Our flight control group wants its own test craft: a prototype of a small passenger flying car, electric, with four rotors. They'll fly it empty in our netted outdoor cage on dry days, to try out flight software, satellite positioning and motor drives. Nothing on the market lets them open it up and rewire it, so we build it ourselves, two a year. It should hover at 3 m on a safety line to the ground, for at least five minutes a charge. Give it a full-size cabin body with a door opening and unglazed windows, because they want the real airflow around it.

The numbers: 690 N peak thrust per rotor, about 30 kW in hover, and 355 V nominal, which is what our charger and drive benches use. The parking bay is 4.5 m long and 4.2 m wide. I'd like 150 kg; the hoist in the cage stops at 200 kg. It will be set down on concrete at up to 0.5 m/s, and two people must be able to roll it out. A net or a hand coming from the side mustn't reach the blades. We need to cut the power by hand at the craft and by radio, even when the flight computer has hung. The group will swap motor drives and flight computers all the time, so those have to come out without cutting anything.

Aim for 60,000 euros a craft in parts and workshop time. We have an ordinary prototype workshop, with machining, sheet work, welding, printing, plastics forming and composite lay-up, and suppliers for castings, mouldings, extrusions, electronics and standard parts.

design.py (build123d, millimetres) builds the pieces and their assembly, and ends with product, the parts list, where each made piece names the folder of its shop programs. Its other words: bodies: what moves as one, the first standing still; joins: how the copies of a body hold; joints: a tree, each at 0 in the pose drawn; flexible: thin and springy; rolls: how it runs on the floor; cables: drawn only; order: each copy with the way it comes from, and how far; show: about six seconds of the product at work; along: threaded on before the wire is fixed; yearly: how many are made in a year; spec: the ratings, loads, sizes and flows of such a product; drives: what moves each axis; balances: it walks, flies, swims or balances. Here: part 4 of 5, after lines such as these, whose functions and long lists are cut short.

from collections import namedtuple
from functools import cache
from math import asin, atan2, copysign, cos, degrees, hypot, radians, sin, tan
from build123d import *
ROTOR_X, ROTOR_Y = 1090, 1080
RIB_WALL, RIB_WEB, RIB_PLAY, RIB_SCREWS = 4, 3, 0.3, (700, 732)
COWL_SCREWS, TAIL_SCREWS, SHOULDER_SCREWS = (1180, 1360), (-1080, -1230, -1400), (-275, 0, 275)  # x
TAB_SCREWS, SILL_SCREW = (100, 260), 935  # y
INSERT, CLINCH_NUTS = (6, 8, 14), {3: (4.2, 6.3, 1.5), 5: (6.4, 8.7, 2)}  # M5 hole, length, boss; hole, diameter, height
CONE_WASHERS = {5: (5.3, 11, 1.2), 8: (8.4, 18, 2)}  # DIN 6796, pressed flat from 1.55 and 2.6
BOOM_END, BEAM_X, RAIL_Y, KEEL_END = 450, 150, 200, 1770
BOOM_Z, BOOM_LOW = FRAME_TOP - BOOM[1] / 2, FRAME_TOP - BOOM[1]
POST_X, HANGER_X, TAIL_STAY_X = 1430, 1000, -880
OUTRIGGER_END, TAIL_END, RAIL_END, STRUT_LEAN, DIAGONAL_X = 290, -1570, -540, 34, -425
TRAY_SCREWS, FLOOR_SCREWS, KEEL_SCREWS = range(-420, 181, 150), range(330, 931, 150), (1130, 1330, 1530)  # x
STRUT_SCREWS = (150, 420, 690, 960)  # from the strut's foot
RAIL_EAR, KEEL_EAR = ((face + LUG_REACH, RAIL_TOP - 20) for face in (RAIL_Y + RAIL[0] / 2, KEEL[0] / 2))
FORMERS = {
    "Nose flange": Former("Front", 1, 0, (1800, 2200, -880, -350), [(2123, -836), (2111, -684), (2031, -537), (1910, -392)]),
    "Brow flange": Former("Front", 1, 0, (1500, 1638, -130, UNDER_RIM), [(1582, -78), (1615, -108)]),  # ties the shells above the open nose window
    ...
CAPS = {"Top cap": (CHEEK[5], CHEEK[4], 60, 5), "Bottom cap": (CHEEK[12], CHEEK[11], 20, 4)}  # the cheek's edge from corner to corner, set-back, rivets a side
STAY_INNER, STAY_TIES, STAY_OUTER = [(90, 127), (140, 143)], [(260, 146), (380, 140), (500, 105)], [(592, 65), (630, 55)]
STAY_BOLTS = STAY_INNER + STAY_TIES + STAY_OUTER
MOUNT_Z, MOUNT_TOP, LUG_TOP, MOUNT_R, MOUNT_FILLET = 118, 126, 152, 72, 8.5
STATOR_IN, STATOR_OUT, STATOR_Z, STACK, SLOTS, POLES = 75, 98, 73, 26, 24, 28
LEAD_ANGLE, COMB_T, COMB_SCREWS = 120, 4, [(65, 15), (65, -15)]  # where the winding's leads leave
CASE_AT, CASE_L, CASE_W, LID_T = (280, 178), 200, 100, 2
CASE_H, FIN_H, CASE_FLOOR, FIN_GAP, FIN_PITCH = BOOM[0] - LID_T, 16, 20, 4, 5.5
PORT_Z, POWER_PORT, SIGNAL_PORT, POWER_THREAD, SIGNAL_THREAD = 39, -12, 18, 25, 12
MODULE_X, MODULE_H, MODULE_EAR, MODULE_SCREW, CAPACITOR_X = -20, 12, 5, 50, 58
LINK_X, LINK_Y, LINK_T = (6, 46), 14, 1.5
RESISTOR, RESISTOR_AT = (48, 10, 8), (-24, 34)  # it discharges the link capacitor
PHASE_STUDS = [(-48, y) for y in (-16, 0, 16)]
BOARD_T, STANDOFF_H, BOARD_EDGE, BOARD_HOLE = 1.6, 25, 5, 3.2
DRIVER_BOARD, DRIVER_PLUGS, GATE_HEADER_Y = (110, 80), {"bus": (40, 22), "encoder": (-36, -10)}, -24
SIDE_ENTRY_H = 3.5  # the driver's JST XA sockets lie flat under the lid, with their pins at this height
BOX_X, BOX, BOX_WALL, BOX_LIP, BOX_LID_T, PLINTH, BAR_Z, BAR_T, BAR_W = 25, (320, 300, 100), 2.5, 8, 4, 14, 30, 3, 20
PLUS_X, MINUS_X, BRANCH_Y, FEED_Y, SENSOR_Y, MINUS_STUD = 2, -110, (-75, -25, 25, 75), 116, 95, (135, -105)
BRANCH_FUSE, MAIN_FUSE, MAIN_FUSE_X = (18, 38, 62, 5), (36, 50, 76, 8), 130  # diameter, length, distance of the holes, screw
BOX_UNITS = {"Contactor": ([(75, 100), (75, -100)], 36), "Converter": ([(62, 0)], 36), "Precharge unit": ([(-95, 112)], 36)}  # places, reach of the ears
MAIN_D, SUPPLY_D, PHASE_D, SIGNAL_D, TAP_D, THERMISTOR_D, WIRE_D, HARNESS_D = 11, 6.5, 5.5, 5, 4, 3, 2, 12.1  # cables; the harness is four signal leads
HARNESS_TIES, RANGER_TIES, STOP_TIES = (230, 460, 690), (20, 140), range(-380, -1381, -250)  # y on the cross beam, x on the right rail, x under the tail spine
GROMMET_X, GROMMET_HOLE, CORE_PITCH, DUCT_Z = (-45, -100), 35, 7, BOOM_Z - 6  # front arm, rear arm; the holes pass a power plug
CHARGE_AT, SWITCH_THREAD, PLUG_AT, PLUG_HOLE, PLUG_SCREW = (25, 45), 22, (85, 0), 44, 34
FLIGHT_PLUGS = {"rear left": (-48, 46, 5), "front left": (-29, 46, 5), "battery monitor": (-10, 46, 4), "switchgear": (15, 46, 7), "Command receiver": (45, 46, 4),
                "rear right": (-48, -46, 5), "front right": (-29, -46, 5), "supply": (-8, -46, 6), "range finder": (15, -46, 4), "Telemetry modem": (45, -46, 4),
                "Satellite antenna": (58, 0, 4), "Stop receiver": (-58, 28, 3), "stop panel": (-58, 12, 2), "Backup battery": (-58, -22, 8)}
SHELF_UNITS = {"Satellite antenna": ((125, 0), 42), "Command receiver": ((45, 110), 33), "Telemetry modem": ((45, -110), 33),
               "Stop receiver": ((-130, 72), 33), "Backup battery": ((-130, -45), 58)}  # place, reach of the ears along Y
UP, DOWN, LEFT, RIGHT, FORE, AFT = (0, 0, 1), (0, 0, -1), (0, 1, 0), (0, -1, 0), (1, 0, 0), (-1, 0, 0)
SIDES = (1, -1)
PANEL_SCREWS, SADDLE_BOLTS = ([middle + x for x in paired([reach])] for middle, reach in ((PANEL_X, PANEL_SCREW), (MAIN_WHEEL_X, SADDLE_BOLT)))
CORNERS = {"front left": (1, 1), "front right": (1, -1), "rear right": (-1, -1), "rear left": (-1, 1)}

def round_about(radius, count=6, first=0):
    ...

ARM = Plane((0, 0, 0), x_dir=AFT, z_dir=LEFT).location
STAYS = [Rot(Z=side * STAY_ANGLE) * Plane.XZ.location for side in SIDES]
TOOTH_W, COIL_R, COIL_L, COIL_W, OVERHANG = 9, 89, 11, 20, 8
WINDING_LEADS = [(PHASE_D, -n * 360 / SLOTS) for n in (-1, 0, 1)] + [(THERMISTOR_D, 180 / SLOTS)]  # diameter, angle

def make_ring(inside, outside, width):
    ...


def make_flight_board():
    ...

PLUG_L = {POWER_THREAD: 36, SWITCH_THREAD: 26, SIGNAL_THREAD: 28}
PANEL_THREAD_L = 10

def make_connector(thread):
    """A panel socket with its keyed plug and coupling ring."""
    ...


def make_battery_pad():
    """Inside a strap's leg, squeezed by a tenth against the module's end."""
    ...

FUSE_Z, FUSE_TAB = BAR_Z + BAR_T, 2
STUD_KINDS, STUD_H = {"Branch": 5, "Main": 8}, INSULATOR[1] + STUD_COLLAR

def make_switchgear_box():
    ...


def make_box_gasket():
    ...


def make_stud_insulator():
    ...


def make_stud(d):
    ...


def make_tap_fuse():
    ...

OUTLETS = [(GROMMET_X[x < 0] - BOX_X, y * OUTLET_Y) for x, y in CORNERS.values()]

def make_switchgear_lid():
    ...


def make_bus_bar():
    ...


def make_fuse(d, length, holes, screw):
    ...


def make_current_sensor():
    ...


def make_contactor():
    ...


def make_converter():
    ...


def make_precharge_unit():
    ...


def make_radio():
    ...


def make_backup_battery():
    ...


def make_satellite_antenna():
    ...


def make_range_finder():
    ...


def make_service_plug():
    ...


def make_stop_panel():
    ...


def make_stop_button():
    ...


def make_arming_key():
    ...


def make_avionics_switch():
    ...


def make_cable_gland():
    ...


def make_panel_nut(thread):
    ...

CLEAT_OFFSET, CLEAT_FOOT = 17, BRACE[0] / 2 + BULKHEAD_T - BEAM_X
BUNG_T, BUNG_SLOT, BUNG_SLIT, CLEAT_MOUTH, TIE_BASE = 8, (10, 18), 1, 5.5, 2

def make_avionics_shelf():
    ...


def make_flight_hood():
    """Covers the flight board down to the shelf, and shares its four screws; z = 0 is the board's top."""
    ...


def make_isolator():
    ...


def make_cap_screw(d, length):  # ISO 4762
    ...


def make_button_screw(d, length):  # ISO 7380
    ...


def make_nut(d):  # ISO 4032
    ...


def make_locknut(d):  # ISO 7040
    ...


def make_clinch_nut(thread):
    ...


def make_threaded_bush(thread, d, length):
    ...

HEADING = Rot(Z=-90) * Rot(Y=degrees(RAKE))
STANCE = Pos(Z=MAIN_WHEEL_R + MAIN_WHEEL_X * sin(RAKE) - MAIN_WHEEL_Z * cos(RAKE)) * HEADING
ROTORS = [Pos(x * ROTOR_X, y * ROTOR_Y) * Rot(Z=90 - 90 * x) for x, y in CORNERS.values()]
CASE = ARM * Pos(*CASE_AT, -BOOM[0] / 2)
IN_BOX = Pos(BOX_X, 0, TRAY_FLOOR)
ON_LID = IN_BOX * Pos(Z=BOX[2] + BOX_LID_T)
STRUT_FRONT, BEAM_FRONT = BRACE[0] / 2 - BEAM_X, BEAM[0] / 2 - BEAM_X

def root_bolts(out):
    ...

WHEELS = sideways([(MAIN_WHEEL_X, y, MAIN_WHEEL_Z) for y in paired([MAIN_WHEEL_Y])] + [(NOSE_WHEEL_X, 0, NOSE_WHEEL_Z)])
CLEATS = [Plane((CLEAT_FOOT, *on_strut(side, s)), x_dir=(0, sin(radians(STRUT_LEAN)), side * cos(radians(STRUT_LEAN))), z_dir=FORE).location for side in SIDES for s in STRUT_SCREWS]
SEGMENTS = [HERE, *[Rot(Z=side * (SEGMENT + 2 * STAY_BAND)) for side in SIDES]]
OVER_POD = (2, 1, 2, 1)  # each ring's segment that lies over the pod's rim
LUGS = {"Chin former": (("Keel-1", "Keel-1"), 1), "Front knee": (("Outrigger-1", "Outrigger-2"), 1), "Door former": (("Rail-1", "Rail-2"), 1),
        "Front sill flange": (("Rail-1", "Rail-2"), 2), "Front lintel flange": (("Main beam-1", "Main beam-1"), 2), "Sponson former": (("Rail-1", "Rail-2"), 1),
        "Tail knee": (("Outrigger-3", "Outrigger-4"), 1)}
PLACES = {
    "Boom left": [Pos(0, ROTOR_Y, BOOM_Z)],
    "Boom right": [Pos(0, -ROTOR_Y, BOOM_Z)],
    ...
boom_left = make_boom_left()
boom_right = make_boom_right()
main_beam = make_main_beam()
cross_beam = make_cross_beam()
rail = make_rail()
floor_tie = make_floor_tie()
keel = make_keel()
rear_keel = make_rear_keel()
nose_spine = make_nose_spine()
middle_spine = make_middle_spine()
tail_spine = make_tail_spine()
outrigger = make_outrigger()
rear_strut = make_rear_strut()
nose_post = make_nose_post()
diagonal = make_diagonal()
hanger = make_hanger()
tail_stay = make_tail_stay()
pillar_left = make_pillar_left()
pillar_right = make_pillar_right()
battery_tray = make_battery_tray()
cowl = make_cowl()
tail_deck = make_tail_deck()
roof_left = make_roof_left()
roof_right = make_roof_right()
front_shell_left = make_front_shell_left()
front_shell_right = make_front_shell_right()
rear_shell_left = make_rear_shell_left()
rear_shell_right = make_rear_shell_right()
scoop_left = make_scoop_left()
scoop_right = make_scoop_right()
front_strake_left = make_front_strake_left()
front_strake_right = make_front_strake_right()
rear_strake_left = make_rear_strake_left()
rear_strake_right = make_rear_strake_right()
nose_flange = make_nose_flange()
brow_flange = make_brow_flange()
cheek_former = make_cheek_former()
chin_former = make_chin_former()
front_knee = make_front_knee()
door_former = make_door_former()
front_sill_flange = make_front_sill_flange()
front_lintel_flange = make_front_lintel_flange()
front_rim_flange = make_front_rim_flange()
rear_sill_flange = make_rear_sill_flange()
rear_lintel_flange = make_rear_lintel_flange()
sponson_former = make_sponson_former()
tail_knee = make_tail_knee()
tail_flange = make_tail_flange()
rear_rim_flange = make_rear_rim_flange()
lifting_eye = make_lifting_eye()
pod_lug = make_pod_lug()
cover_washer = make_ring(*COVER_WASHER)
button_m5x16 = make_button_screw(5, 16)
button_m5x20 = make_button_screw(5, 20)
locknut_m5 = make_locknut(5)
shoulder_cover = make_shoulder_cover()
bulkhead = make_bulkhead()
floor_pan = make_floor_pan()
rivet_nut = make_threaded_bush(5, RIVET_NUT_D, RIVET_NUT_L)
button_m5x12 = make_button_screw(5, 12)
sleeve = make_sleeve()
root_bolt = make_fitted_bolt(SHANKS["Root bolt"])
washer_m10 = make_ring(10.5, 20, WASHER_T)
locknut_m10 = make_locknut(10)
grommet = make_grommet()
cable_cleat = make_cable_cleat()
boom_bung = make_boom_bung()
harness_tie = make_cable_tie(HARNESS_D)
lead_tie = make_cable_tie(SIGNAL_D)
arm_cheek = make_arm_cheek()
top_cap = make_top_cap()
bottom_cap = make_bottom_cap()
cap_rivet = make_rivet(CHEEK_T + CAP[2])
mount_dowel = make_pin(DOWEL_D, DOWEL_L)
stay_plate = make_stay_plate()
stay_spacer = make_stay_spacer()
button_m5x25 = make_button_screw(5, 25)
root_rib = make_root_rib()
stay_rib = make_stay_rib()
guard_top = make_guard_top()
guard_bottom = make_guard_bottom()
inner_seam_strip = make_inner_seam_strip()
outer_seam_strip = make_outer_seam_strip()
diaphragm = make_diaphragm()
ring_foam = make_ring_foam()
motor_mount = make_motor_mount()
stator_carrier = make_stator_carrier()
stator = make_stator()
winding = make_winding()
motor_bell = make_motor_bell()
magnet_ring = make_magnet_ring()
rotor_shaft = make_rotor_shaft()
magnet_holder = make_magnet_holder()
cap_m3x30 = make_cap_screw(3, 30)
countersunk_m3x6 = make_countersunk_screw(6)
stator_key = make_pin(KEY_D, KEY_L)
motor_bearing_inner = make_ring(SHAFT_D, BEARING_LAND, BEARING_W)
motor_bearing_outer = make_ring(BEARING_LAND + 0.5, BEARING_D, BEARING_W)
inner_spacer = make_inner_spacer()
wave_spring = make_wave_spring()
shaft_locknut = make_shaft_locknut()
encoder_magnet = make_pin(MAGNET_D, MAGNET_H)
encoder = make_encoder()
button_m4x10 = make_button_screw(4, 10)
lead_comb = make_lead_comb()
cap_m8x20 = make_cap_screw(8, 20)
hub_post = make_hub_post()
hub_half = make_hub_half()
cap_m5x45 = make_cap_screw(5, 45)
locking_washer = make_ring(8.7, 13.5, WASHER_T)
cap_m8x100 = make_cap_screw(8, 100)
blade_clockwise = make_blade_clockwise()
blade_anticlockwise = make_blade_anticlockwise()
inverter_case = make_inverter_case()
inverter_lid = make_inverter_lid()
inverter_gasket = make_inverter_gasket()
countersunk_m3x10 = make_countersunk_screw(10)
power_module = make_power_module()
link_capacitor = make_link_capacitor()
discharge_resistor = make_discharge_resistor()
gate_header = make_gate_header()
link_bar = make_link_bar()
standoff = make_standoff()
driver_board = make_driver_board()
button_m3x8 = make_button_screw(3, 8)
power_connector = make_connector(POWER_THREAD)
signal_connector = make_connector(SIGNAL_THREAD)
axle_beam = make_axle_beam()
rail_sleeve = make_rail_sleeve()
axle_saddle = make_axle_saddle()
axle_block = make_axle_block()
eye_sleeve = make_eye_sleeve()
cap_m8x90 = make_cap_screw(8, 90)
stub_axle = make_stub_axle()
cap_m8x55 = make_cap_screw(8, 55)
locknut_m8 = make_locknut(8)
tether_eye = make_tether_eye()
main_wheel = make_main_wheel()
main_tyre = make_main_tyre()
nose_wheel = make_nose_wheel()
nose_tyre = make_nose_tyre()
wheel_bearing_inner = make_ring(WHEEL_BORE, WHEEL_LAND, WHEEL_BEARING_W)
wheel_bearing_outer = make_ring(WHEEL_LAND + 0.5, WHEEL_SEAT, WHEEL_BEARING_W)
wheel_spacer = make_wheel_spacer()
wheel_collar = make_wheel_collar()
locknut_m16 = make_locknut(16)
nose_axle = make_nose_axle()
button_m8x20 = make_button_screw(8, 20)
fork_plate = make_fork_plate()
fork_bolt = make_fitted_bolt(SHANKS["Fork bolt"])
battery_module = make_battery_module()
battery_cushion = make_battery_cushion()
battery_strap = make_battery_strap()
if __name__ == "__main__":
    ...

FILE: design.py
    battery_pad = make_battery_pad()
    clinch_m5 = make_clinch_nut(5)
    button_m5x8 = make_button_screw(5, 8)
    range_finder = make_range_finder()
    switchgear_box = make_switchgear_box()
    insert = make_threaded_bush(5, *INSERT[:2])
    stud_insulator = make_stud_insulator()
    stud_m5 = make_stud(5)
    cone_washer_m5 = make_ring(*CONE_WASHERS[5])
    nut_m5 = make_nut(5)
    stud_m8 = make_stud(8)
    cone_washer_m8 = make_ring(*CONE_WASHERS[8])
    nut_m8 = make_nut(8)
    button_m5x10 = make_button_screw(5, 10)
    tap_fuse = make_tap_fuse()
    bus_bar = make_bus_bar()
    current_sensor = make_current_sensor()
    branch_fuse = make_fuse(*BRANCH_FUSE)
    main_fuse = make_fuse(*MAIN_FUSE)
    contactor = make_contactor()
    converter = make_converter()
    precharge_unit = make_precharge_unit()
    switchgear_lid = make_switchgear_lid()
    box_gasket = make_box_gasket()
    cable_gland = make_cable_gland()
    outlet_nut = make_panel_nut(POWER_THREAD)
    socket_nut = make_panel_nut(SIGNAL_THREAD)
    charge_socket = make_connector(SWITCH_THREAD)
    switch_nut = make_panel_nut(SWITCH_THREAD)
    stop_panel = make_stop_panel()
    stop_button = make_stop_button()
    arming_key = make_arming_key()
    service_plug = make_service_plug()
    cap_m4x16 = make_cap_screw(4, 16)
    locknut_m4 = make_locknut(4)
    isolator = make_isolator()
    avionics_shelf = make_avionics_shelf()
    clinch_m3 = make_clinch_nut(3)
    avionics_switch = make_avionics_switch()
    satellite_antenna = make_satellite_antenna()
    radio = make_radio()
    backup_battery = make_backup_battery()
    flight_board = make_flight_board()
    flight_hood = make_flight_hood()
    button_m3x10 = make_button_screw(3, 10)
    assembly = Compound(children=[
        *[STANCE * place * boom_left for place in PLACES["Boom left"]],  # Boom left
        *[STANCE * place * boom_right for place in PLACES["Boom right"]],  # Boom right
        *[STANCE * place * main_beam for place in PLACES["Main beam"]],  # Main beam
        *[STANCE * place * cross_beam for place in PLACES["Cross beam"]],  # Cross beam
        *[STANCE * place * rail for place in PLACES["Rail"]],  # Rail
        *[STANCE * place * floor_tie for place in PLACES["Floor tie"]],  # Floor tie
        *[STANCE * place * keel for place in PLACES["Keel"]],  # Keel
        *[STANCE * place * rear_keel for place in PLACES["Rear keel"]],  # Rear keel
        *[STANCE * place * nose_spine for place in PLACES["Nose spine"]],  # Nose spine
        *[STANCE * place * middle_spine for place in PLACES["Middle spine"]],  # Middle spine
        *[STANCE * place * tail_spine for place in PLACES["Tail spine"]],  # Tail spine
        *[STANCE * place * outrigger for place in PLACES["Outrigger"]],  # Outrigger
        *[STANCE * place * rear_strut for place in PLACES["Rear strut"]],  # Rear strut
        *[STANCE * place * nose_post for place in PLACES["Nose post"]],  # Nose post
        *[STANCE * place * diagonal for place in PLACES["Diagonal"]],  # Diagonal
        *[STANCE * place * hanger for place in PLACES["Hanger"]],  # Hanger
        *[STANCE * place * tail_stay for place in PLACES["Tail stay"]],  # Tail stay
        *[STANCE * place * pillar_left for place in PLACES["Pillar left"]],  # Pillar left
        *[STANCE * place * pillar_right for place in PLACES["Pillar right"]],  # Pillar right
        *[STANCE * place * battery_tray for place in PLACES["Battery tray"]],  # Battery tray
        *[STANCE * place * cowl for place in PLACES["Cowl"]],  # Cowl
        *[STANCE * place * tail_deck for place in PLACES["Tail deck"]],  # Tail deck
        *[STANCE * place * roof_left for place in PLACES["Roof left"]],  # Roof left
        *[STANCE * place * roof_right for place in PLACES["Roof right"]],  # Roof right
        *[STANCE * place * front_shell_left for place in PLACES["Front shell left"]],  # Front shell left
        *[STANCE * place * front_shell_right for place in PLACES["Front shell right"]],  # Front shell right
        *[STANCE * place * rear_shell_left for place in PLACES["Rear shell left"]],  # Rear shell left
        *[STANCE * place * rear_shell_right for place in PLACES["Rear shell right"]],  # Rear shell right
        *[STANCE * place * scoop_left for place in PLACES["Scoop left"]],  # Scoop left
        *[STANCE * place * scoop_right for place in PLACES["Scoop right"]],  # Scoop right
        *[STANCE * place * front_strake_left for place in PLACES["Front strake left"]],  # Front strake left
        *[STANCE * place * front_strake_right for place in PLACES["Front strake right"]],  # Front strake right
        *[STANCE * place * rear_strake_left for place in PLACES["Rear strake left"]],  # Rear strake left
        *[STANCE * place * rear_strake_right for place in PLACES["Rear strake right"]],  # Rear strake right
        *[STANCE * place * nose_flange for place in PLACES["Nose flange"]],  # Nose flange
        *[STANCE * place * brow_flange for place in PLACES["Brow flange"]],  # Brow flange
        *[STANCE * place * cheek_former for place in PLACES["Cheek former"]],  # Cheek former
        *[STANCE * place * chin_former for place in PLACES["Chin former"]],  # Chin former
        *[STANCE * place * front_knee for place in PLACES["Front knee"]],  # Front knee
        *[STANCE * place * door_former for place in PLACES["Door former"]],  # Door former
        *[STANCE * place * front_sill_flange for place in PLACES["Front sill flange"]],  # Front sill flange
        *[STANCE * place * front_lintel_flange for place in PLACES["Front lintel flange"]],  # Front lintel flange
        *[STANCE * place * front_rim_flange for place in PLACES["Front rim flange"]],  # Front rim flange
        *[STANCE * place * rear_sill_flange for place in PLACES["Rear sill flange"]],  # Rear sill flange
        *[STANCE * place * rear_lintel_flange for place in PLACES["Rear lintel flange"]],  # Rear lintel flange
        *[STANCE * place * sponson_former for place in PLACES["Sponson former"]],  # Sponson former
        *[STANCE * place * tail_knee for place in PLACES["Tail knee"]],  # Tail knee
        *[STANCE * place * tail_flange for place in PLACES["Tail flange"]],  # Tail flange
        *[STANCE * place * rear_rim_flange for place in PLACES["Rear rim flange"]],  # Rear rim flange
        *[STANCE * place * lifting_eye for place in PLACES["Lifting eye"]],  # Lifting eye
        *[STANCE * place * pod_lug for place in PLACES["Pod lug"]],  # Pod lug
        *[STANCE * place * cover_washer for place in PLACES["Pod washer"]],  # Pod washer
        *[STANCE * place * button_m5x16 for place in PLACES["Pod screw"]],  # Pod screw
        *[STANCE * place * cover_washer for place in PLACES["Seam washer"]],  # Seam washer
        *[STANCE * place * button_m5x20 for place in PLACES["Seam bolt"]],  # Seam bolt
        *[STANCE * place * locknut_m5 for place in PLACES["Seam nut"]],  # Seam nut
        *[STANCE * place * shoulder_cover for place in PLACES["Shoulder cover"]],  # Shoulder cover
        *[STANCE * place * bulkhead for place in PLACES["Bulkhead"]],  # Bulkhead
        *[STANCE * place * floor_pan for place in PLACES["Floor pan"]],  # Floor pan
        *[STANCE * place * rivet_nut for place in PLACES["Rivet nut"]],  # Rivet nut
        *[STANCE * place * button_m5x12 for place in PLACES["Floor screw"]],  # Floor screw
        *[STANCE * place * button_m5x12 for place in PLACES["Flange screw"]],  # Flange screw
        *[STANCE * place * button_m5x12 for place in PLACES["Bulkhead screw"]],  # Bulkhead screw
        *[STANCE * place * button_m5x12 for place in PLACES["Rib screw"]],  # Rib screw
        *[STANCE * place * button_m5x12 for place in PLACES["Deck screw"]],  # Deck screw
        *[STANCE * place * button_m5x16 for place in PLACES["Roof screw"]],  # Roof screw
        *[STANCE * place * button_m5x12 for place in PLACES["Panel screw"]],  # Panel screw
        *[STANCE * place * cover_washer for place in PLACES["Cover washer"]],  # Cover washer
        *[STANCE * place * sleeve for place in PLACES["Sleeve"]],  # Sleeve
        *[STANCE * place * root_bolt for place in PLACES["Root bolt"]],  # Root bolt
        *[STANCE * place * washer_m10 for place in PLACES["Root washer"]],  # Root washer
        *[STANCE * place * locknut_m10 for place in PLACES["Root nut"]],  # Root nut
        *[STANCE * place * grommet for place in PLACES["Grommet"]],  # Grommet
        *[STANCE * place * cable_cleat for place in PLACES["Cable cleat"]],  # Cable cleat
        *[STANCE * place * boom_bung for place in PLACES["Boom bung"]],  # Boom bung
        *[STANCE * place * harness_tie for place in PLACES["Harness tie"]],  # Harness tie
        *[STANCE * place * lead_tie for place in PLACES["Lead tie"]],  # Lead tie
        *[STANCE * place * arm_cheek for place in PLACES["Arm cheek"]],  # Arm cheek
        *[STANCE * place * top_cap for place in PLACES["Top cap"]],  # Top cap
        *[STANCE * place * bottom_cap for place in PLACES["Bottom cap"]],  # Bottom cap
        *[STANCE * place * cap_rivet for place in PLACES["Cap rivet"]],  # Cap rivet
        *[STANCE * place * button_m5x16 for place in PLACES["Cheek screw"]],  # Cheek screw
        *[STANCE * place * mount_dowel for place in PLACES["Mount dowel"]],  # Mount dowel
        *[STANCE * place * stay_plate for place in PLACES["Stay plate"]],  # Stay plate
        *[STANCE * place * stay_spacer for place in PLACES["Stay spacer"]],  # Stay spacer
        *[STANCE * place * button_m5x25 for place in PLACES["Stay bolt"]],  # Stay bolt
        *[STANCE * place * locknut_m5 for place in PLACES["Stay nut"]],  # Stay nut
        *[STANCE * place * root_rib for place in PLACES["Root rib"]],  # Root rib
        *[STANCE * place * stay_rib for place in PLACES["Stay rib"]],  # Stay rib
        *[STANCE * place * guard_top for place in PLACES["Guard top"]],  # Guard top
        *[STANCE * place * guard_bottom for place in PLACES["Guard bottom"]],  # Guard bottom
        *[STANCE * place * inner_seam_strip for place in PLACES["Inner seam strip"]],  # Inner seam strip
        *[STANCE * place * outer_seam_strip for place in PLACES["Outer seam strip"]],  # Outer seam strip
        *[STANCE * place * diaphragm for place in PLACES["Diaphragm"]],  # Diaphragm
        *[STANCE * place * ring_foam for place in PLACES["Ring foam"]],  # Ring foam
        *[STANCE * place * motor_mount for place in PLACES["Motor mount"]],  # Motor mount
        *[STANCE * place * stator_carrier for place in PLACES["Stator carrier"]],  # Stator carrier
        *[STANCE * place * stator for place in PLACES["Stator"]],  # Stator
        *[STANCE * place * winding for place in PLACES["Winding"]],  # Winding
        *[STANCE * place * motor_bell for place in PLACES["Motor bell"]],  # Motor bell
        *[STANCE * place * magnet_ring for place in PLACES["Magnet ring"]],  # Magnet ring
        *[STANCE * place * rotor_shaft for place in PLACES["Rotor shaft"]],  # Rotor shaft
        *[STANCE * place * magnet_holder for place in PLACES["Magnet holder"]],  # Magnet holder
        *[STANCE * place * cap_m3x30 for place in PLACES["Stator screw"]],  # Stator screw
        *[STANCE * place * countersunk_m3x6 for place in PLACES["Yoke screw"]],  # Yoke screw
        *[STANCE * place * stator_key for place in PLACES["Stator key"]],  # Stator key
        *[STANCE * place * motor_bearing_inner for place in PLACES["Thrust bearing inner"]],  # Thrust bearing inner
        *[STANCE * place * motor_bearing_outer for place in PLACES["Thrust bearing outer"]],  # Thrust bearing outer
        *[STANCE * place * motor_bearing_inner for place in PLACES["Top bearing inner"]],  # Top bearing inner
        *[STANCE * place * motor_bearing_outer for place in PLACES["Top bearing outer"]],  # Top bearing outer
        *[STANCE * place * inner_spacer for place in PLACES["Inner spacer"]],  # Inner spacer
        *[STANCE * place * wave_spring for place in PLACES["Wave spring"]],  # Wave spring
        *[STANCE * place * shaft_locknut for place in PLACES["Shaft locknut"]],  # Shaft locknut
        *[STANCE * place * encoder_magnet for place in PLACES["Encoder magnet"]],  # Encoder magnet

        *[STANCE * place * encoder for place in PLACES["Encoder"]],  # Encoder
        *[STANCE * place * button_m4x10 for place in PLACES["Encoder screw"]],  # Encoder screw
        *[STANCE * place * lead_comb for place in PLACES["Lead comb"]],  # Lead comb
        *[STANCE * place * button_m4x10 for place in PLACES["Comb screw"]],  # Comb screw
        *[STANCE * place * cap_m8x20 for place in PLACES["Motor screw"]],  # Motor screw
        *[STANCE * place * hub_post for place in PLACES["Hub post"]],  # Hub post
        *[STANCE * place * hub_half for place in PLACES["Hub half"]],  # Hub half
        *[STANCE * place * cap_m5x45 for place in PLACES["Hub screw"]],  # Hub screw
        *[STANCE * place * locknut_m5 for place in PLACES["Hub nut"]],  # Hub nut
        *[STANCE * place * locking_washer for place in PLACES["Hub washer"]],  # Hub washer
        *[STANCE * place * cap_m8x100 for place in PLACES["Hub bolt"]],  # Hub bolt
        *[STANCE * place * blade_clockwise for place in PLACES["Blade clockwise"]],  # Blade clockwise
        *[STANCE * place * blade_anticlockwise for place in PLACES["Blade anticlockwise"]],  # Blade anticlockwise
        *[STANCE * place * inverter_case for place in PLACES["Inverter case"]],  # Inverter case
        *[STANCE * place * inverter_lid for place in PLACES["Inverter lid"]],  # Inverter lid
        *[STANCE * place * inverter_gasket for place in PLACES["Inverter gasket"]],  # Inverter gasket
        *[STANCE * place * countersunk_m3x10 for place in PLACES["Inverter screw"]],  # Inverter screw
        *[STANCE * place * power_module for place in PLACES["Power module"]],  # Power module
        *[STANCE * place * link_capacitor for place in PLACES["Link capacitor"]],  # Link capacitor
        *[STANCE * place * discharge_resistor for place in PLACES["Discharge resistor"]],  # Discharge resistor
        *[STANCE * place * gate_header for place in PLACES["Gate header"]],  # Gate header
        *[STANCE * place * button_m4x10 for place in PLACES["Module screw"]],  # Module screw
        *[STANCE * place * link_bar for place in PLACES["Link bar"]],  # Link bar
        *[STANCE * place * button_m4x10 for place in PLACES["Link screw"]],  # Link screw
        *[STANCE * place * standoff for place in PLACES["Driver standoff"]],  # Driver standoff
        *[STANCE * place * driver_board for place in PLACES["Driver board"]],  # Driver board
        *[STANCE * place * button_m3x8 for place in PLACES["Driver screw"]],  # Driver screw
        *[STANCE * place * power_connector for place in PLACES["Power connector"]],  # Power connector
        *[STANCE * place * signal_connector for place in PLACES["Signal connector"]],  # Signal connector
        *[STANCE * place * axle_beam for place in PLACES["Axle beam"]],  # Axle beam
        *[STANCE * place * rail_sleeve for place in PLACES["Rail sleeve"]],  # Rail sleeve
        *[STANCE * place * axle_saddle for place in PLACES["Axle saddle"]],  # Axle saddle
        *[STANCE * place * axle_block for place in PLACES["Axle block"]],  # Axle block
        *[STANCE * place * eye_sleeve for place in PLACES["Eye sleeve"]],  # Eye sleeve
        *[STANCE * place * cap_m8x90 for place in PLACES["Axle bolt"]],  # Axle bolt
        *[STANCE * place * locking_washer for place in PLACES["Axle washer"]],  # Axle washer
        *[STANCE * place * stub_axle for place in PLACES["Stub axle"]],  # Stub axle
        *[STANCE * place * cap_m8x55 for place in PLACES["Stub bolt"]],  # Stub bolt
        *[STANCE * place * locknut_m8 for place in PLACES["Stub nut"]],  # Stub nut
        *[STANCE * place * tether_eye for place in PLACES["Tether eye"]],  # Tether eye
        *[STANCE * place * main_wheel for place in PLACES["Main wheel"]],  # Main wheel
        *[STANCE * place * main_tyre for place in PLACES["Main tyre"]],  # Main tyre
        *[STANCE * place * nose_wheel for place in PLACES["Nose wheel"]],  # Nose wheel
        *[STANCE * place * nose_tyre for place in PLACES["Nose tyre"]],  # Nose tyre
        *[STANCE * place * wheel_bearing_inner for place in PLACES["Wheel bearing inner"]],  # Wheel bearing inner
        *[STANCE * place * wheel_bearing_outer for place in PLACES["Wheel bearing outer"]],  # Wheel bearing outer
        *[STANCE * place * wheel_spacer for place in PLACES["Wheel spacer"]],  # Wheel spacer
        *[STANCE * place * wheel_collar for place in PLACES["Wheel collar"]],  # Wheel collar
        *[STANCE * place * locknut_m16 for place in PLACES["Wheel nut"]],  # Wheel nut
        *[STANCE * place * nose_axle for place in PLACES["Nose axle"]],  # Nose axle
        *[STANCE * place * button_m8x20 for place in PLACES["Nose axle screw"]],  # Nose axle screw
        *[STANCE * place * fork_plate for place in PLACES["Fork plate"]],  # Fork plate
        *[STANCE * place * fork_bolt for place in PLACES["Fork bolt"]],  # Fork bolt
        *[STANCE * place * washer_m10 for place in PLACES["Fork washer"]],  # Fork washer
        *[STANCE * place * locknut_m10 for place in PLACES["Fork nut"]],  # Fork nut
        *[STANCE * place * battery_module for place in PLACES["Battery module"]],  # Battery module
        *[STANCE * place * battery_cushion for place in PLACES["Battery cushion"]],  # Battery cushion
        *[STANCE * place * battery_strap for place in PLACES["Battery strap"]],  # Battery strap
        *[STANCE * place * battery_pad for place in PLACES["Battery pad"]],  # Battery pad
        *[STANCE * place * clinch_m5 for place in PLACES["Strap nut"]],  # Strap nut
        *[STANCE * place * button_m5x8 for place in PLACES["Strap screw"]],  # Strap screw
        *[STANCE * place * range_finder for place in PLACES["Range finder"]],  # Range finder
        *[STANCE * place * button_m5x12 for place in PLACES["Tray screw"]],  # Tray screw
        *[STANCE * place * switchgear_box for place in PLACES["Switchgear box"]],  # Switchgear box
        *[STANCE * place * insert for place in PLACES["Insert"]],  # Insert
        *[STANCE * place * button_m5x12 for place in PLACES["Unit screw"]],  # Unit screw
        *[STANCE * place * stud_insulator for place in PLACES["Branch insulator"]],  # Branch insulator
        *[STANCE * place * stud_m5 for place in PLACES["Branch stud"]],  # Branch stud
        *[STANCE * place * cone_washer_m5 for place in PLACES["Branch washer"]],  # Branch washer
        *[STANCE * place * nut_m5 for place in PLACES["Branch nut"]],  # Branch nut
        *[STANCE * place * stud_insulator for place in PLACES["Main insulator"]],  # Main insulator
        *[STANCE * place * stud_m8 for place in PLACES["Main stud"]],  # Main stud
        *[STANCE * place * cone_washer_m8 for place in PLACES["Main washer"]],  # Main washer
        *[STANCE * place * nut_m8 for place in PLACES["Main nut"]],  # Main nut
        *[STANCE * place * button_m5x10 for place in PLACES["Insulator screw"]],  # Insulator screw
        *[STANCE * place * tap_fuse for place in PLACES["Tap fuse"]],  # Tap fuse
        *[STANCE * place * bus_bar for place in PLACES["Bus bar"]],  # Bus bar
        *[STANCE * place * current_sensor for place in PLACES["Current sensor"]],  # Current sensor
        *[STANCE * place * branch_fuse for place in PLACES["Branch fuse"]],  # Branch fuse
        *[STANCE * place * main_fuse for place in PLACES["Main fuse"]],  # Main fuse
        *[STANCE * place * contactor for place in PLACES["Contactor"]],  # Contactor
        *[STANCE * place * converter for place in PLACES["Converter"]],  # Converter
        *[STANCE * place * precharge_unit for place in PLACES["Precharge unit"]],  # Precharge unit
        *[STANCE * place * switchgear_lid for place in PLACES["Switchgear lid"]],  # Switchgear lid
        *[STANCE * place * box_gasket for place in PLACES["Box gasket"]],  # Box gasket
        *[STANCE * place * button_m5x12 for place in PLACES["Lid screw"]],  # Lid screw
        *[STANCE * place * power_connector for place in PLACES["Power outlet"]],  # Power outlet
        *[STANCE * place * cable_gland for place in PLACES["Cable gland"]],  # Cable gland
        *[STANCE * place * outlet_nut for place in PLACES["Outlet nut"]],  # Outlet nut
        *[STANCE * place * signal_connector for place in PLACES["Control socket"]],  # Control socket
        *[STANCE * place * socket_nut for place in PLACES["Socket nut"]],  # Socket nut
        *[STANCE * place * charge_socket for place in PLACES["Charge socket"]],  # Charge socket
        *[STANCE * place * switch_nut for place in PLACES["Charge nut"]],  # Charge nut
        *[STANCE * place * stop_panel for place in PLACES["Stop panel"]],  # Stop panel
        *[STANCE * place * stop_button for place in PLACES["Stop button"]],  # Stop button
        *[STANCE * place * arming_key for place in PLACES["Arming key"]],  # Arming key
        *[STANCE * place * switch_nut for place in PLACES["Switch nut"]],  # Switch nut
        *[STANCE * place * service_plug for place in PLACES["Service plug"]],  # Service plug
        *[STANCE * place * cap_m4x16 for place in PLACES["Plug screw"]],  # Plug screw
        *[STANCE * place * locknut_m4 for place in PLACES["Plug nut"]],  # Plug nut
        *[STANCE * place * rivet_nut for place in PLACES["Isolator nut"]],  # Isolator nut
        *[STANCE * place * isolator for place in PLACES["Isolator"]],  # Isolator
        *[STANCE * place * avionics_shelf for place in PLACES["Avionics shelf"]],  # Avionics shelf
        *[STANCE * place * button_m5x8 for place in PLACES["Shelf screw"]],  # Shelf screw
        *[STANCE * place * clinch_m3 for place in PLACES["Shelf nut"]],  # Shelf nut
        *[STANCE * place * avionics_switch for place in PLACES["Avionics switch"]],  # Avionics switch
        *[STANCE * place * socket_nut for place in PLACES["Toggle nut"]],  # Toggle nut
        *[STANCE * place * satellite_antenna for place in PLACES["Satellite antenna"]],  # Satellite antenna
        *[STANCE * place * radio for place in PLACES["Command receiver"]],  # Command receiver
        *[STANCE * place * radio for place in PLACES["Telemetry modem"]],  # Telemetry modem
        *[STANCE * place * radio for place in PLACES["Stop receiver"]],  # Stop receiver
        *[STANCE * place * backup_battery for place in PLACES["Backup battery"]],  # Backup battery
        *[STANCE * place * standoff for place in PLACES["Flight standoff"]],  # Flight standoff
        *[STANCE * place * flight_board for place in PLACES["Flight board"]],  # Flight board
        *[STANCE * place * flight_hood for place in PLACES["Flight hood"]],  # Flight hood
        *[STANCE * place * button_m3x10 for place in PLACES["Hood screw"]],  # Hood screw
        *[STANCE * place * button_m3x8 for place in PLACES["Avionics screw"]],  # Avionics screw
    ])


def copies(*names, rotor=None):
    """The copies of these pieces, all or those of one rotor."""
    every = [[f"{name}-{k + 1}" for k in range(len(PLACES[name]))] for name in names]
    return [copy for some in every for copy in (some if rotor is None else some[rotor * len(some) // 4:(rotor + 1) * len(some) // 4])]


def blades(rotor):
    return copies("Blade anticlockwise" if rotor % 2 else "Blade clockwise")[rotor // 2 * 3:][:3]


def spot(place, x=0, y=0, z=0):
    return (place * Pos(x, y, z)).position


def point(p):
    return [round(v, 4) for v in spot(STANCE, *p)]


def way(v):
    return [round(c, 7) for c in spot(HEADING, *v)]


def z_of(place):
    return spot(place, z=1) - spot(place)


# ---- Order of assembly

def put(names, toward=UP, travel=80):
    return {"put": names, "from": way(toward), "travel": travel}


def in_turn(names, toward=UP, travel=80):
    return [put([name], toward, travel) for name in names]


def place_of(copy):
    name, k = copy.rsplit("-", 1)
    return PLACES[name][int(k) - 1]


def driven_in(names, travel=30):
    """Steps that bring each copy in along its own axis."""
    steps = {}
    for copy in names:
        steps.setdefault(tuple(round(c, 7) for c in z_of(place_of(copy))), []).append(copy)
    return [put(some, toward, travel) for toward, some in steps.items()]


def reached_in(names, travel):
    """The fasteners inside the pod come down through the open deck, across to their holes, and in."""
    steps = []
    for copy in names:
        axis, (x, y, z) = z_of(place_of(copy)), spot(place_of(copy), z=travel)
        shaft_x, shaft_y = (x + (95 - travel) * axis.X, RAIL_EAR[0]) if abs(axis.X) > abs(axis.Y) else (POST_X + 40, RAIL_Y) if x > 0 else (RAIL_END - 80, RAIL_Y / 2)
        steps.append({"put": [copy], "path": [way(axis * travel), way((shaft_x - x, copysign(shaft_y, y) - y, 0)), way((0, 0, 400 - z))]})
    return steps


def group(name, steps, toward, travel):
    return [{"group": name, "steps": steps}, put(["@" + name], toward, travel)]


def ring_steps(k, corner):
    """A guard is cemented on the bench: lower halves, ribs, the lap strips on their diaphragms, upper halves."""
    def of(*names):
        return copies(*names, rotor=k)

    steps = [put(of("Guard bottom")), put(of("Root rib", "Stay rib"), UP, 150)]
    for n, segment in enumerate(SEGMENTS):
        radial = spot(ROTORS[k] * segment, x=1) - spot(ROTORS[k])
        steps += group(f"{corner} lining {n + 1}", [put([of("Inner seam strip")[n]]), put(of("Diaphragm")[2 * n:2 * n + 2], radial), put([of("Outer seam strip")[n]], radial)], UP, 80)
    return [*steps, put(of("Guard top")), put(of("Ring foam"), DOWN)]


def arm_steps(k, corner):
    def of(*names):
        return copies(*names, rotor=k)

    outward, lid_side = spot(ROTORS[k], x=1) - spot(ROTORS[k]), z_of(ROTORS[k] * ARM)
    bell = [put(of("Motor bell")), put(of("Magnet ring")), *driven_in(of("Yoke screw")), put(of("Rotor shaft"), DOWN, 130), *in_turn(of("Magnet holder", "Encoder magnet")),
            put(of("Inner spacer")[:1], UP, 100), put(of("Hub post"), DOWN)]
    motor = [put(of("Stator carrier")), put(of("Stator", "Winding"), DOWN), put(of("Stator key")), put(of("Stator screw"), DOWN), put(of("Thrust bearing inner", "Thrust bearing outer"), DOWN),
             put(of("Wave spring") + of("Inner spacer")[1:]), put(of("Top bearing inner", "Top bearing outer")), *group(f"{corner} bell", bell, DOWN, 100),
             *in_turn(of("Shaft locknut", "Motor mount")), put(of("Motor screw")), put(of("Encoder", "Lead comb")), put(of("Encoder screw", "Comb screw")),
             *driven_in(of("Mount dowel"))]
    inverter = [put(of("Inverter case")), *driven_in(of("Power connector", "Signal connector")),
                *[put(of(*names), lid_side) for names in (["Power module", "Link capacitor", "Discharge resistor"], ["Link bar"], ["Module screw", "Link screw"], ["Driver standoff"])],
                *group(f"{corner} driver", [put(of("Driver board")), put(of("Gate header"), -lid_side)], lid_side, 80), put(of("Driver screw"), lid_side),
                *in_turn(of("Inverter gasket", "Inverter lid"), lid_side), put(of("Inverter screw"), lid_side)]
    arm = [put(of("Arm cheek")[:1]), *group(f"{corner} motor", motor, lid_side, 200), put(of(*CAPS), lid_side), put(of("Arm cheek")[1:], lid_side, 200), *driven_in(of("Cap rivet")),
           *group(f"{corner} inverter", inverter, UP, 150), *driven_in(of("Cheek screw"))]
    stays, ties, bolts = [], len(STAY_TIES), len(STAY_BOLTS)
    for n, stay in enumerate(STAYS):
        side, plates = z_of(ROTORS[k] * stay), of("Stay plate")[2 * n:]
        stays += [put(plates[:1], -side, 40), put(of("Stay spacer")[ties * n:][:ties], side), put(plates[1:2], side, 40),
                  put(of("Stay bolt")[bolts * n:][:bolts], side, 30), put(of("Stay nut")[bolts * n:][:bolts], -side, 20)]
    lowered = [{"group": f"{corner} arm", "steps": arm}, {"put": [f"@{corner} arm"], "path": [way(outward * 300), way((0, 0, 300))]}]
    return [put(of("Boom bung"), outward), *group(f"{corner} guard", ring_steps(k, corner), outward, 200), put(of("Rib screw"), DOWN), *lowered,
            *driven_in(of("Root washer")), *driven_in(of("Root bolt"), 100), *driven_in(of("Root nut")), *stays]


def propeller_steps(k, corner):
    lower, upper = copies("Hub half", rotor=k)
    propeller = [put([lower]), put(blades(k)), put([upper]), put(copies("Hub screw", rotor=k), DOWN), put(copies("Hub nut", rotor=k))]
    return [*group(f"{corner} propeller", propeller, DOWN, 100), put(copies("Hub washer", rotor=k), DOWN), put(copies("Hub bolt", rotor=k), DOWN, 110)]


def formers_of(end, n):
    return [f"{name}-{n}" for name, one in FORMERS.items() if one.shell == end]


def shell_steps(end, n):
    hand, outward = (("left", Vector(LEFT)), ("right", Vector(RIGHT)))[n - 1]
    *formers, rim = formers_of(end, n)
    trim = (in_turn(copies(f"Front strake {hand}", f"Rear strake {hand}"), outward, 300) if end == "Rear"
            else [put(copies(f"Scoop {hand}"), -outward, 400)])
    return group(f"{end.lower()} {hand} quarter", [put(copies(f"{end} shell {hand}")), *trim, *in_turn(formers, -outward, 1200), put([rim])], outward, 1500)


def wheel_steps(k, wheel, tyre):
    out = z_of(WHEELS[k])
    return group(wheel.lower(), [put([wheel, tyre]), put([f"Wheel bearing {ring}-{2 * k + 2}" for ring in ("inner", "outer")], -out), put([f"Wheel spacer-{k + 1}"], out),
                                 put([f"Wheel bearing {ring}-{2 * k + 1}" for ring in ("inner", "outer")], out)], out, 150)


SWITCHGEAR_STEPS = [
    put(copies("Switchgear box")), *driven_in(copies("Insert"), 110),
    *[put(copies(f"{kind} insulator", f"{kind} stud"), UP, 110) for kind in STUD_KINDS], put(copies("Insulator screw"), DOWN),
    *group("plus bar", [put(["Bus bar-1"]), put(copies("Current sensor"), LEFT)], UP, 110), put(["Bus bar-2"], UP, 110),
    put(copies("Branch fuse", "Main fuse", *BOX_UNITS), UP, 110), put(copies("Unit screw"), UP, 110), put(copies("Tap fuse"), UP, 110),
    put(copies("Branch washer", "Main washer"), UP, 110), put(copies("Branch nut", "Main nut"), UP, 110), put(copies("Box gasket")),
    *group("lid", [put(copies("Switchgear lid")), put(copies("Power outlet", "Cable gland", "Control socket", "Charge socket", "Service plug")),
                   put(copies("Plug screw")), put(copies("Outlet nut", "Socket nut", "Charge nut", "Plug nut"), DOWN)], UP, 80),
    put(copies("Lid screw"))]
ORDER = [
    put(copies("Rail")), put(copies("Rail sleeve"), UP, 90), put(copies("Floor tie")), put(copies("Keel", "Rear keel")),
    put(copies("Rear strut", "Nose post", "Diagonal", "Hanger", "Tail stay", "Pillar left", "Pillar right")),
    put(copies("Main beam", "Cross beam")), put(copies("Boom left", "Boom right", "Nose spine", "Middle spine", "Tail spine")), put(copies("Outrigger")),
    put(copies("Lifting eye")), put(copies("Pod lug"), FORE, 30),
    *driven_in(copies("Sleeve"), 90), *driven_in(copies("Rivet nut", "Isolator nut", "Grommet", "Harness tie", "Lead tie"), 80),  # from above the lifting eyes
    put(copies("Bulkhead"), FORE), put(copies("Cable cleat"), FORE), put(copies("Bulkhead screw"), FORE),
    *[step for k, corner in enumerate(CORNERS) for step in arm_steps(k, corner)],
    *group("tray", [put(copies("Battery tray")), *group("switchgear", SWITCHGEAR_STEPS, UP, 80), put(copies("Range finder")), put(copies("Tray screw"), DOWN),
                    put(copies("Battery cushion")), *in_turn(copies("Battery module"), UP, 200),
                    *[step for k, strap in enumerate(copies("Battery strap"))
                      for step in group(strap.lower(), [put([strap]), *driven_in(copies("Strap nut")[2 * k:2 * k + 2] + copies("Battery pad")[2 * k:2 * k + 2])], UP, 200)],
                    *driven_in(copies("Strap screw"))], DOWN, 200),
    put(copies("Floor pan"), DOWN), put(copies("Floor screw", "Flange screw"), DOWN),
    put(copies("Isolator")),
    *group("avionics", [put(copies("Avionics shelf")), put(copies("Shelf nut"), DOWN), put(copies("Flight standoff", "Avionics switch", *SHELF_UNITS)), put(copies("Toggle nut"), DOWN),
                        put(copies("Avionics screw")), *in_turn(copies("Flight board", "Flight hood")), put(copies("Hood screw"))], UP, 80),
    put(copies("Shelf screw")),
    *group("nose gear", [put(copies("Nose axle")), *wheel_steps(2, "Nose wheel-1", "Nose tyre-1"), *driven_in(copies("Wheel collar")[2:]),
                         put(["Fork plate-1"], LEFT), put(["Fork plate-2"], RIGHT), *driven_in(copies("Nose axle screw"))], FORE, 200),
    *driven_in(copies("Fork washer")), put(copies("Fork bolt"), LEFT, 100), put(copies("Fork nut"), RIGHT),
    *[step for n in (1, 2) for end in ("Front", "Rear") for step in shell_steps(end, n)],
    *reached_in(copies("Pod washer", "Seam washer"), 5), *reached_in(copies("Pod screw", "Seam bolt"), 22), *reached_in(copies("Seam nut"), 11),
    *group("main gear", [put(copies("Axle beam")), put(copies("Axle saddle"), DOWN), put(copies("Eye sleeve"), FORE), put(["Axle block-1"], LEFT), put(["Axle block-2"], RIGHT),
                         *driven_in(copies("Stub axle"), 80), *driven_in(copies("Stub bolt", "Tether eye"), 60), put(copies("Stub nut"), AFT),
                         *wheel_steps(0, "Main wheel-1", "Main tyre-1"), *wheel_steps(1, "Main wheel-2", "Main tyre-2"),
                         *driven_in(copies("Wheel collar")[:2], 50), *driven_in(copies("Wheel nut"), 50)], DOWN, 300),
    put(copies("Axle washer"), DOWN), put(copies("Axle bolt"), DOWN, 100),
    put(copies("Cowl", "Tail deck", "Shoulder cover"), UP, 150), *in_turn(copies("Roof left", "Roof right"), UP, 300),
    *group("stop panel", [put(copies("Stop panel")), put(copies("Stop button", "Arming key")), put(copies("Switch nut"), DOWN)], UP, 80),
    put(copies("Cover washer")), put(copies("Deck screw", "Roof screw", "Panel screw")),
    *[step for k, corner in enumerate(CORNERS) for step in propeller_steps(k, corner)],
]


# ---- Joins

def joined(how, first, *others):
    return [[first, other, how] for other in others]


def rotor_joins(k):
    def one(name):
        return copies(name, rotor=k)[0]

    tops, bottoms, (left_rib, right_rib) = (copies(name, rotor=k) for name in ("Guard top", "Guard bottom", "Stay rib"))
    hand = list(CORNERS)[k].split()[1]
    joins = [[one("Stator carrier"), one("Stator key"), "press"], *joined("press", one("Motor mount"), *copies("Mount dowel", rotor=k)),
             *joined("press", one("Rotor shaft"), one("Thrust bearing inner"), one("Top bearing inner")), [one("Stator carrier"), one("Thrust bearing outer"), "press"],
             *joined("press", one("Motor bell"), *copies("Hub post", rotor=k)),
             [one("Magnet ring"), one("Motor bell"), "glue"], *joined("glue", one("Magnet holder"), one("Rotor shaft"), one("Encoder magnet")),
             [one("Link capacitor"), one("Inverter case"), "glue"], [one("Discharge resistor"), one("Inverter case"), "glue"], [one("Gate header"), one("Driver board"), "solder"],
             [one("Boom bung"), f"Boom {hand}-1", "press"], [one("Ring foam"), bottoms[OVER_POD[k]], "glue"]]
    for n, (top, bottom, ribs) in enumerate(zip(tops, bottoms, ([left_rib, right_rib], [left_rib, one("Root rib")], [right_rib, one("Root rib")]))):
        strips, diaphragms = [copies(name, rotor=k)[n] for name in ("Inner seam strip", "Outer seam strip")], copies("Diaphragm", rotor=k)[2 * n:2 * n + 2]
        joins += joined("glue", top, bottom, *ribs, *strips, *diaphragms) + joined("glue", bottom, *ribs, *strips, *diaphragms)
        joins += [join for strip in strips for join in joined("glue", strip, *diaphragms)]
    return joins


BOOMS = copies("Boom left", "Boom right")
JOINS = [
    # TIG fillet welds
    *[weld for n, side in ((1, "left"), (2, "right")) for weld in (
        *joined("weld", f"Rail-{n}", *copies("Floor tie"), f"Rear strut-{n}", f"Diagonal-{n}", f"Pillar {side}-1", f"Hanger-{n}", f"Tail stay-{n}"),
        *joined("weld", "Main beam-1", f"Boom {side}-1", f"Pillar {side}-1"), *joined("weld", "Cross beam-1", f"Boom {side}-1", f"Rear strut-{n}", f"Diagonal-{n}"),
        *joined("weld", f"Outrigger-{n}", "Nose spine-1", f"Hanger-{n}"), *joined("weld", f"Outrigger-{n + 2}", "Tail spine-1", f"Tail stay-{n}"))],
    *joined("weld", "Keel-1", "Floor tie-3", "Nose post-1"), *joined("weld", "Nose spine-1", "Main beam-1", "Nose post-1"),
    *joined("weld", "Rear keel-1", "Floor tie-2", "Floor tie-3"),
    *joined("weld", "Middle spine-1", "Main beam-1", "Cross beam-1"), ["Tail spine-1", "Cross beam-1", "weld"],
    *[[lug, host, "weld"] for lug, host in zip(copies("Pod lug"), [host for hosts, _ in LUGS.values() for host in hosts], strict=True)],
    *[[sleeve, rail, "weld"] for sleeve, rail in zip(copies("Rail sleeve"), copies("Rail") * 2)],
    *[[eye, boom, "weld"] for eye, boom in zip(copies("Lifting eye"), BOOMS * 2)],
    *[[nut, host, "crimp"] for nut, host in zip(copies("Rivet nut", "Isolator nut"), [
        *copies("Rail") * len(FLOOR_SCREWS), *copies("Keel") * len(KEEL_SCREWS), *copies("Rail") * len(TRAY_SCREWS),
        *sorted(copies("Rear strut") * len(STRUT_SCREWS)), *[BOOMS[y < 0] for _, y in CORNERS.values() for _ in RIB_SCREWS],
        *copies("Nose spine") * len(COWL_SCREWS), *copies("Tail spine") * len(TAIL_SCREWS), *BOOMS * len(SHOULDER_SCREWS), *copies("Tail spine") * len(PANEL_SCREWS),
        *copies("Outrigger")[:2] * len(TAB_SCREWS), *copies("Outrigger")[2:] * len(TAB_SCREWS), *(copies("Main beam") * 2 + copies("Cross beam") * 2) * 2], strict=True)],
    *[[sleeve, host, "glue"] for sleeve, host in zip(copies("Sleeve"), [BOOMS[y < 0] for _, y, _ in root_bolts(0)] + copies("Keel") * 2)],
    *[join for k in range(4) for join in rotor_joins(k)],
    # Each quarter of the pod is cemented to its own formers only
    *[join for n, hand in ((1, "left"), (2, "right")) for join in (
        *joined("glue", f"Front shell {hand}-1", *formers_of("Front", n), f"Scoop {hand}-1"),
        *joined("glue", f"Rear shell {hand}-1", *formers_of("Rear", n), f"Front strake {hand}-1", f"Rear strake {hand}-1"))],
    *[[f"Wheel bearing outer-{2 * k + n}", wheel, "press"] for k, wheel in enumerate(copies("Main wheel", "Nose wheel")) for n in (1, 2)],
    *[[tyre, wheel, "press"] for tyre, wheel in zip(copies("Main tyre", "Nose tyre"), copies("Main wheel", "Nose wheel"))],
    *joined("glue", "Axle beam-1", *copies("Axle saddle", "Eye sleeve", "Axle block")),
    *joined("glue", "Battery tray-1", *copies("Battery cushion")), *joined("glue", "Cross beam-1", *copies("Harness tie")), ["Box gasket-1", "Switchgear box-1", "glue"],
    *joined("glue", "Rail-2", *copies("Lead tie")[:len(RANGER_TIES)]), *joined("glue", "Tail spine-1", *copies("Lead tie")[len(RANGER_TIES):]),
    ["Current sensor-1", "Bus bar-1", "glue"], *[[pad, strap, "glue"] for pad, strap in zip(copies("Battery pad"), sorted(copies("Battery strap") * 2))],
    *joined("press", "Avionics shelf-1", *copies("Shelf nut")), *[[nut, strap, "press"] for nut, strap in zip(copies("Strap nut"), sorted(copies("Battery strap") * 2))],  # clinched
    *joined("press", "Switchgear box-1", *copies("Insert")),  # knurled and melted in
]


# ---- Harness

POWER, SIGNAL = "orange rubber", "black rubber"


def lead(d, finish, *corners, bend=8):
    """A cable along straight runs, rounded at their corners to so many diameters."""
    corners = [Vector(c) for c in corners]
    runs = [b - a for a, b in zip(corners, corners[1:])]
    room = [run.length * (0.95 if k in (0, len(runs) - 1) else 0.49) for k, run in enumerate(runs)]
    marks = [(corners[0], runs[0])]
    for k, (before, after) in enumerate(zip(runs, runs[1:])):
        back = min(max(bend * d * tan(radians(before.get_angle(after)) / 2), 2 * d), room[k], room[k + 1])
        marks += [(corners[k + 1] - before.normalized() * back, before), (corners[k + 1] + after.normalized() * back, after)]
    return {"d": d, "finish": finish, "through": [["frame", point(p), way(run.normalized())] for p, run in marks + [(corners[-1], runs[-1])]]}


def within(place, *points):
    return [spot(place, *p) for p in points]


def down_strut(side, x):
    cleats = CLEATS[:4] if side > 0 else CLEATS[4:]
    return [spot(cleat, side * along, CLEAT_OFFSET, x - CLEAT_FOOT) for cleat, along in ((cleats[-1], 70), (cleats[0], -50))]


def along_beam(side, across, up, plug):
    """One of the four leads that are tied to the cross beam, from its outer tie to the flight board."""
    x, z = BEAM_FRONT + TIE_BASE + 0.5 + (HARNESS_D + across * SIGNAL_D) / 2, BOOM_Z + up * SIGNAL_D / 2
    y, (socket, over) = side * (170 + up * SIGNAL_D), from_flight_board(plug, 46 - 6 * up + 3 * across)
    return [(x, side * (HARNESS_TIES[-1] + 35), z), (x, y, z), (x, y, over.Z), over, socket]


def from_flight_board(plug, rise=40):
    x, y, _ = FLIGHT_PLUGS[plug]
    return within(PLACES["Flight board"][0], (x, y, BOARD_T), (x, y, rise))


def onto_lid(place, height, rise):
    return within(ON_LID, (*place, height + rise), (*place, height))


def rotor_cables(k, corner):
    (fore, side), rotor = CORNERS[corner], ROTORS[k]
    case, end, (outlet_x, outlet_y), grommet = rotor * CASE, CASE_L / 2, OUTLETS[k], GROMMET_X[fore < 0]
    inside, terminal, board = end - PANEL_THREAD_L, CASE_FLOOR + MODULE_H + 4, CASE_FLOOR + STANDOFF_H + BOARD_T
    winding = STATOR_Z + STACK + OVERHANG + 2

    def through_boom(lane):
        y = side * (ROTOR_Y + BUNG_SLOT[0] - fore * lane)
        mouth = [(fore * (BOOM_END + out), y, BOOM_Z + rise) for out, rise in ((30, BUNG_SLOT[1]), (-30, BUNG_SLOT[1]), (-100, DUCT_Z - BOOM_Z))]
        return mouth + [(grommet + lane, y, DUCT_Z), (grommet + lane, side * (ROTOR_Y - 40), DUCT_Z)]

    cables = []
    for lane, pole, bar_x, bar_z in ((-CORE_PITCH, 1, PLUS_X - BRANCH_FUSE[2], FUSE_Z + FUSE_TAB), (0, -1, MINUS_X, FUSE_Z)):
        pin, plug = pole * CORE_PITCH / 2, end + PLUG_L[POWER_THREAD]
        tag = (RESISTOR_AT[0] + pole * (RESISTOR[0] / 2 - 4), RESISTOR_AT[1])
        cables += [
            lead(SUPPLY_D, POWER, *within(IN_BOX, (bar_x, BRANCH_Y[(3, 0, 1, 2)[k]] + 4 * side, bar_z + 6), (outlet_x - pin, outlet_y, 64 - 8 * fore),
                                          (outlet_x - pin, outlet_y, BOX[2] + BOX_LID_T - PANEL_THREAD_L))),
            lead(SUPPLY_D, SIGNAL, *within(case, (plug, POWER_PORT, PORT_Z + side * pin), (plug + 30, POWER_PORT, PORT_Z + side * pin)), *through_boom(lane),
                 (grommet + lane, side * 850, DUCT_Z), *down_strut(side, grommet + lane), *onto_lid((outlet_x - pin, outlet_y), PLUG_L[POWER_THREAD], 40)),
            lead(PHASE_D, POWER, *within(case, (inside, POWER_PORT + pin, terminal), (LINK_X[1] + 20, pole * LINK_Y, terminal + 1), (LINK_X[1] + 3, pole * LINK_Y, terminal))),
            lead(WIRE_D, POWER, *within(case, (*tag, CASE_FLOOR + RESISTOR[2]), (*tag, terminal + 1), (LINK_X[0] - 3, pole * LINK_Y, terminal)))]
    for n, (x, y) in zip((-1, 0, 1), PHASE_STUDS):
        plug, (coil_x, coil_y) = -end - PLUG_L[POWER_THREAD], round_about(COIL_R, 1, LEAD_ANGLE + WINDING_LEADS[n + 1][1])[0]
        cables += [
            lead(PHASE_D, POWER, *within(case, (x - 3.5, y, terminal), (-inside, 6 * n - POWER_PORT, terminal))),
            lead(PHASE_D, SIGNAL, *within(case, (plug, 6 * n - POWER_PORT, PORT_Z), (plug - 30 - 8 * n, 6 * n - POWER_PORT, PORT_Z)),
                 *within(rotor, (coil_x, coil_y, 192 + 9 * n), (coil_x, coil_y, winding)))]
    plug, lane_z = end + PLUG_L[SIGNAL_THREAD], 10 + 3 * fore
    cables += [
        lead(SIGNAL_D, SIGNAL, *within(case, (plug, SIGNAL_PORT, PORT_Z), (plug + 25, SIGNAL_PORT, PORT_Z)), *through_boom(CORE_PITCH), (grommet + CORE_PITCH, side * 1010, DUCT_Z),
             (grommet + CORE_PITCH, side * 950, lane_z), *along_beam(side, fore, 1, corner)),
        lead(THERMISTOR_D, SIGNAL, *within(rotor * Rot(Z=LEAD_ANGLE + WINDING_LEADS[3][1]), (COIL_R, 0, winding), (COIL_R, 0, 160), (18, 0, 160), (18, 0, MOUNT_TOP + 14))),
        lead(SIGNAL_D, SIGNAL, *within(case, (-plug, -SIGNAL_PORT, PORT_Z), (-plug - 40, -SIGNAL_PORT, PORT_Z)), *within(rotor, (0, 0, 180), (0, 0, MOUNT_TOP + 20)))]
    for toward, (x, y) in zip(SIDES, DRIVER_PLUGS.values()):
        cables.append(lead(WIRE_D, SIGNAL, *within(case, (toward * inside, toward * SIGNAL_PORT, PORT_Z), (toward * (inside - 12), y, board + SIDE_ENTRY_H),
                                                   (MODULE_X + x, y, board + SIDE_ENTRY_H))))
    return cables
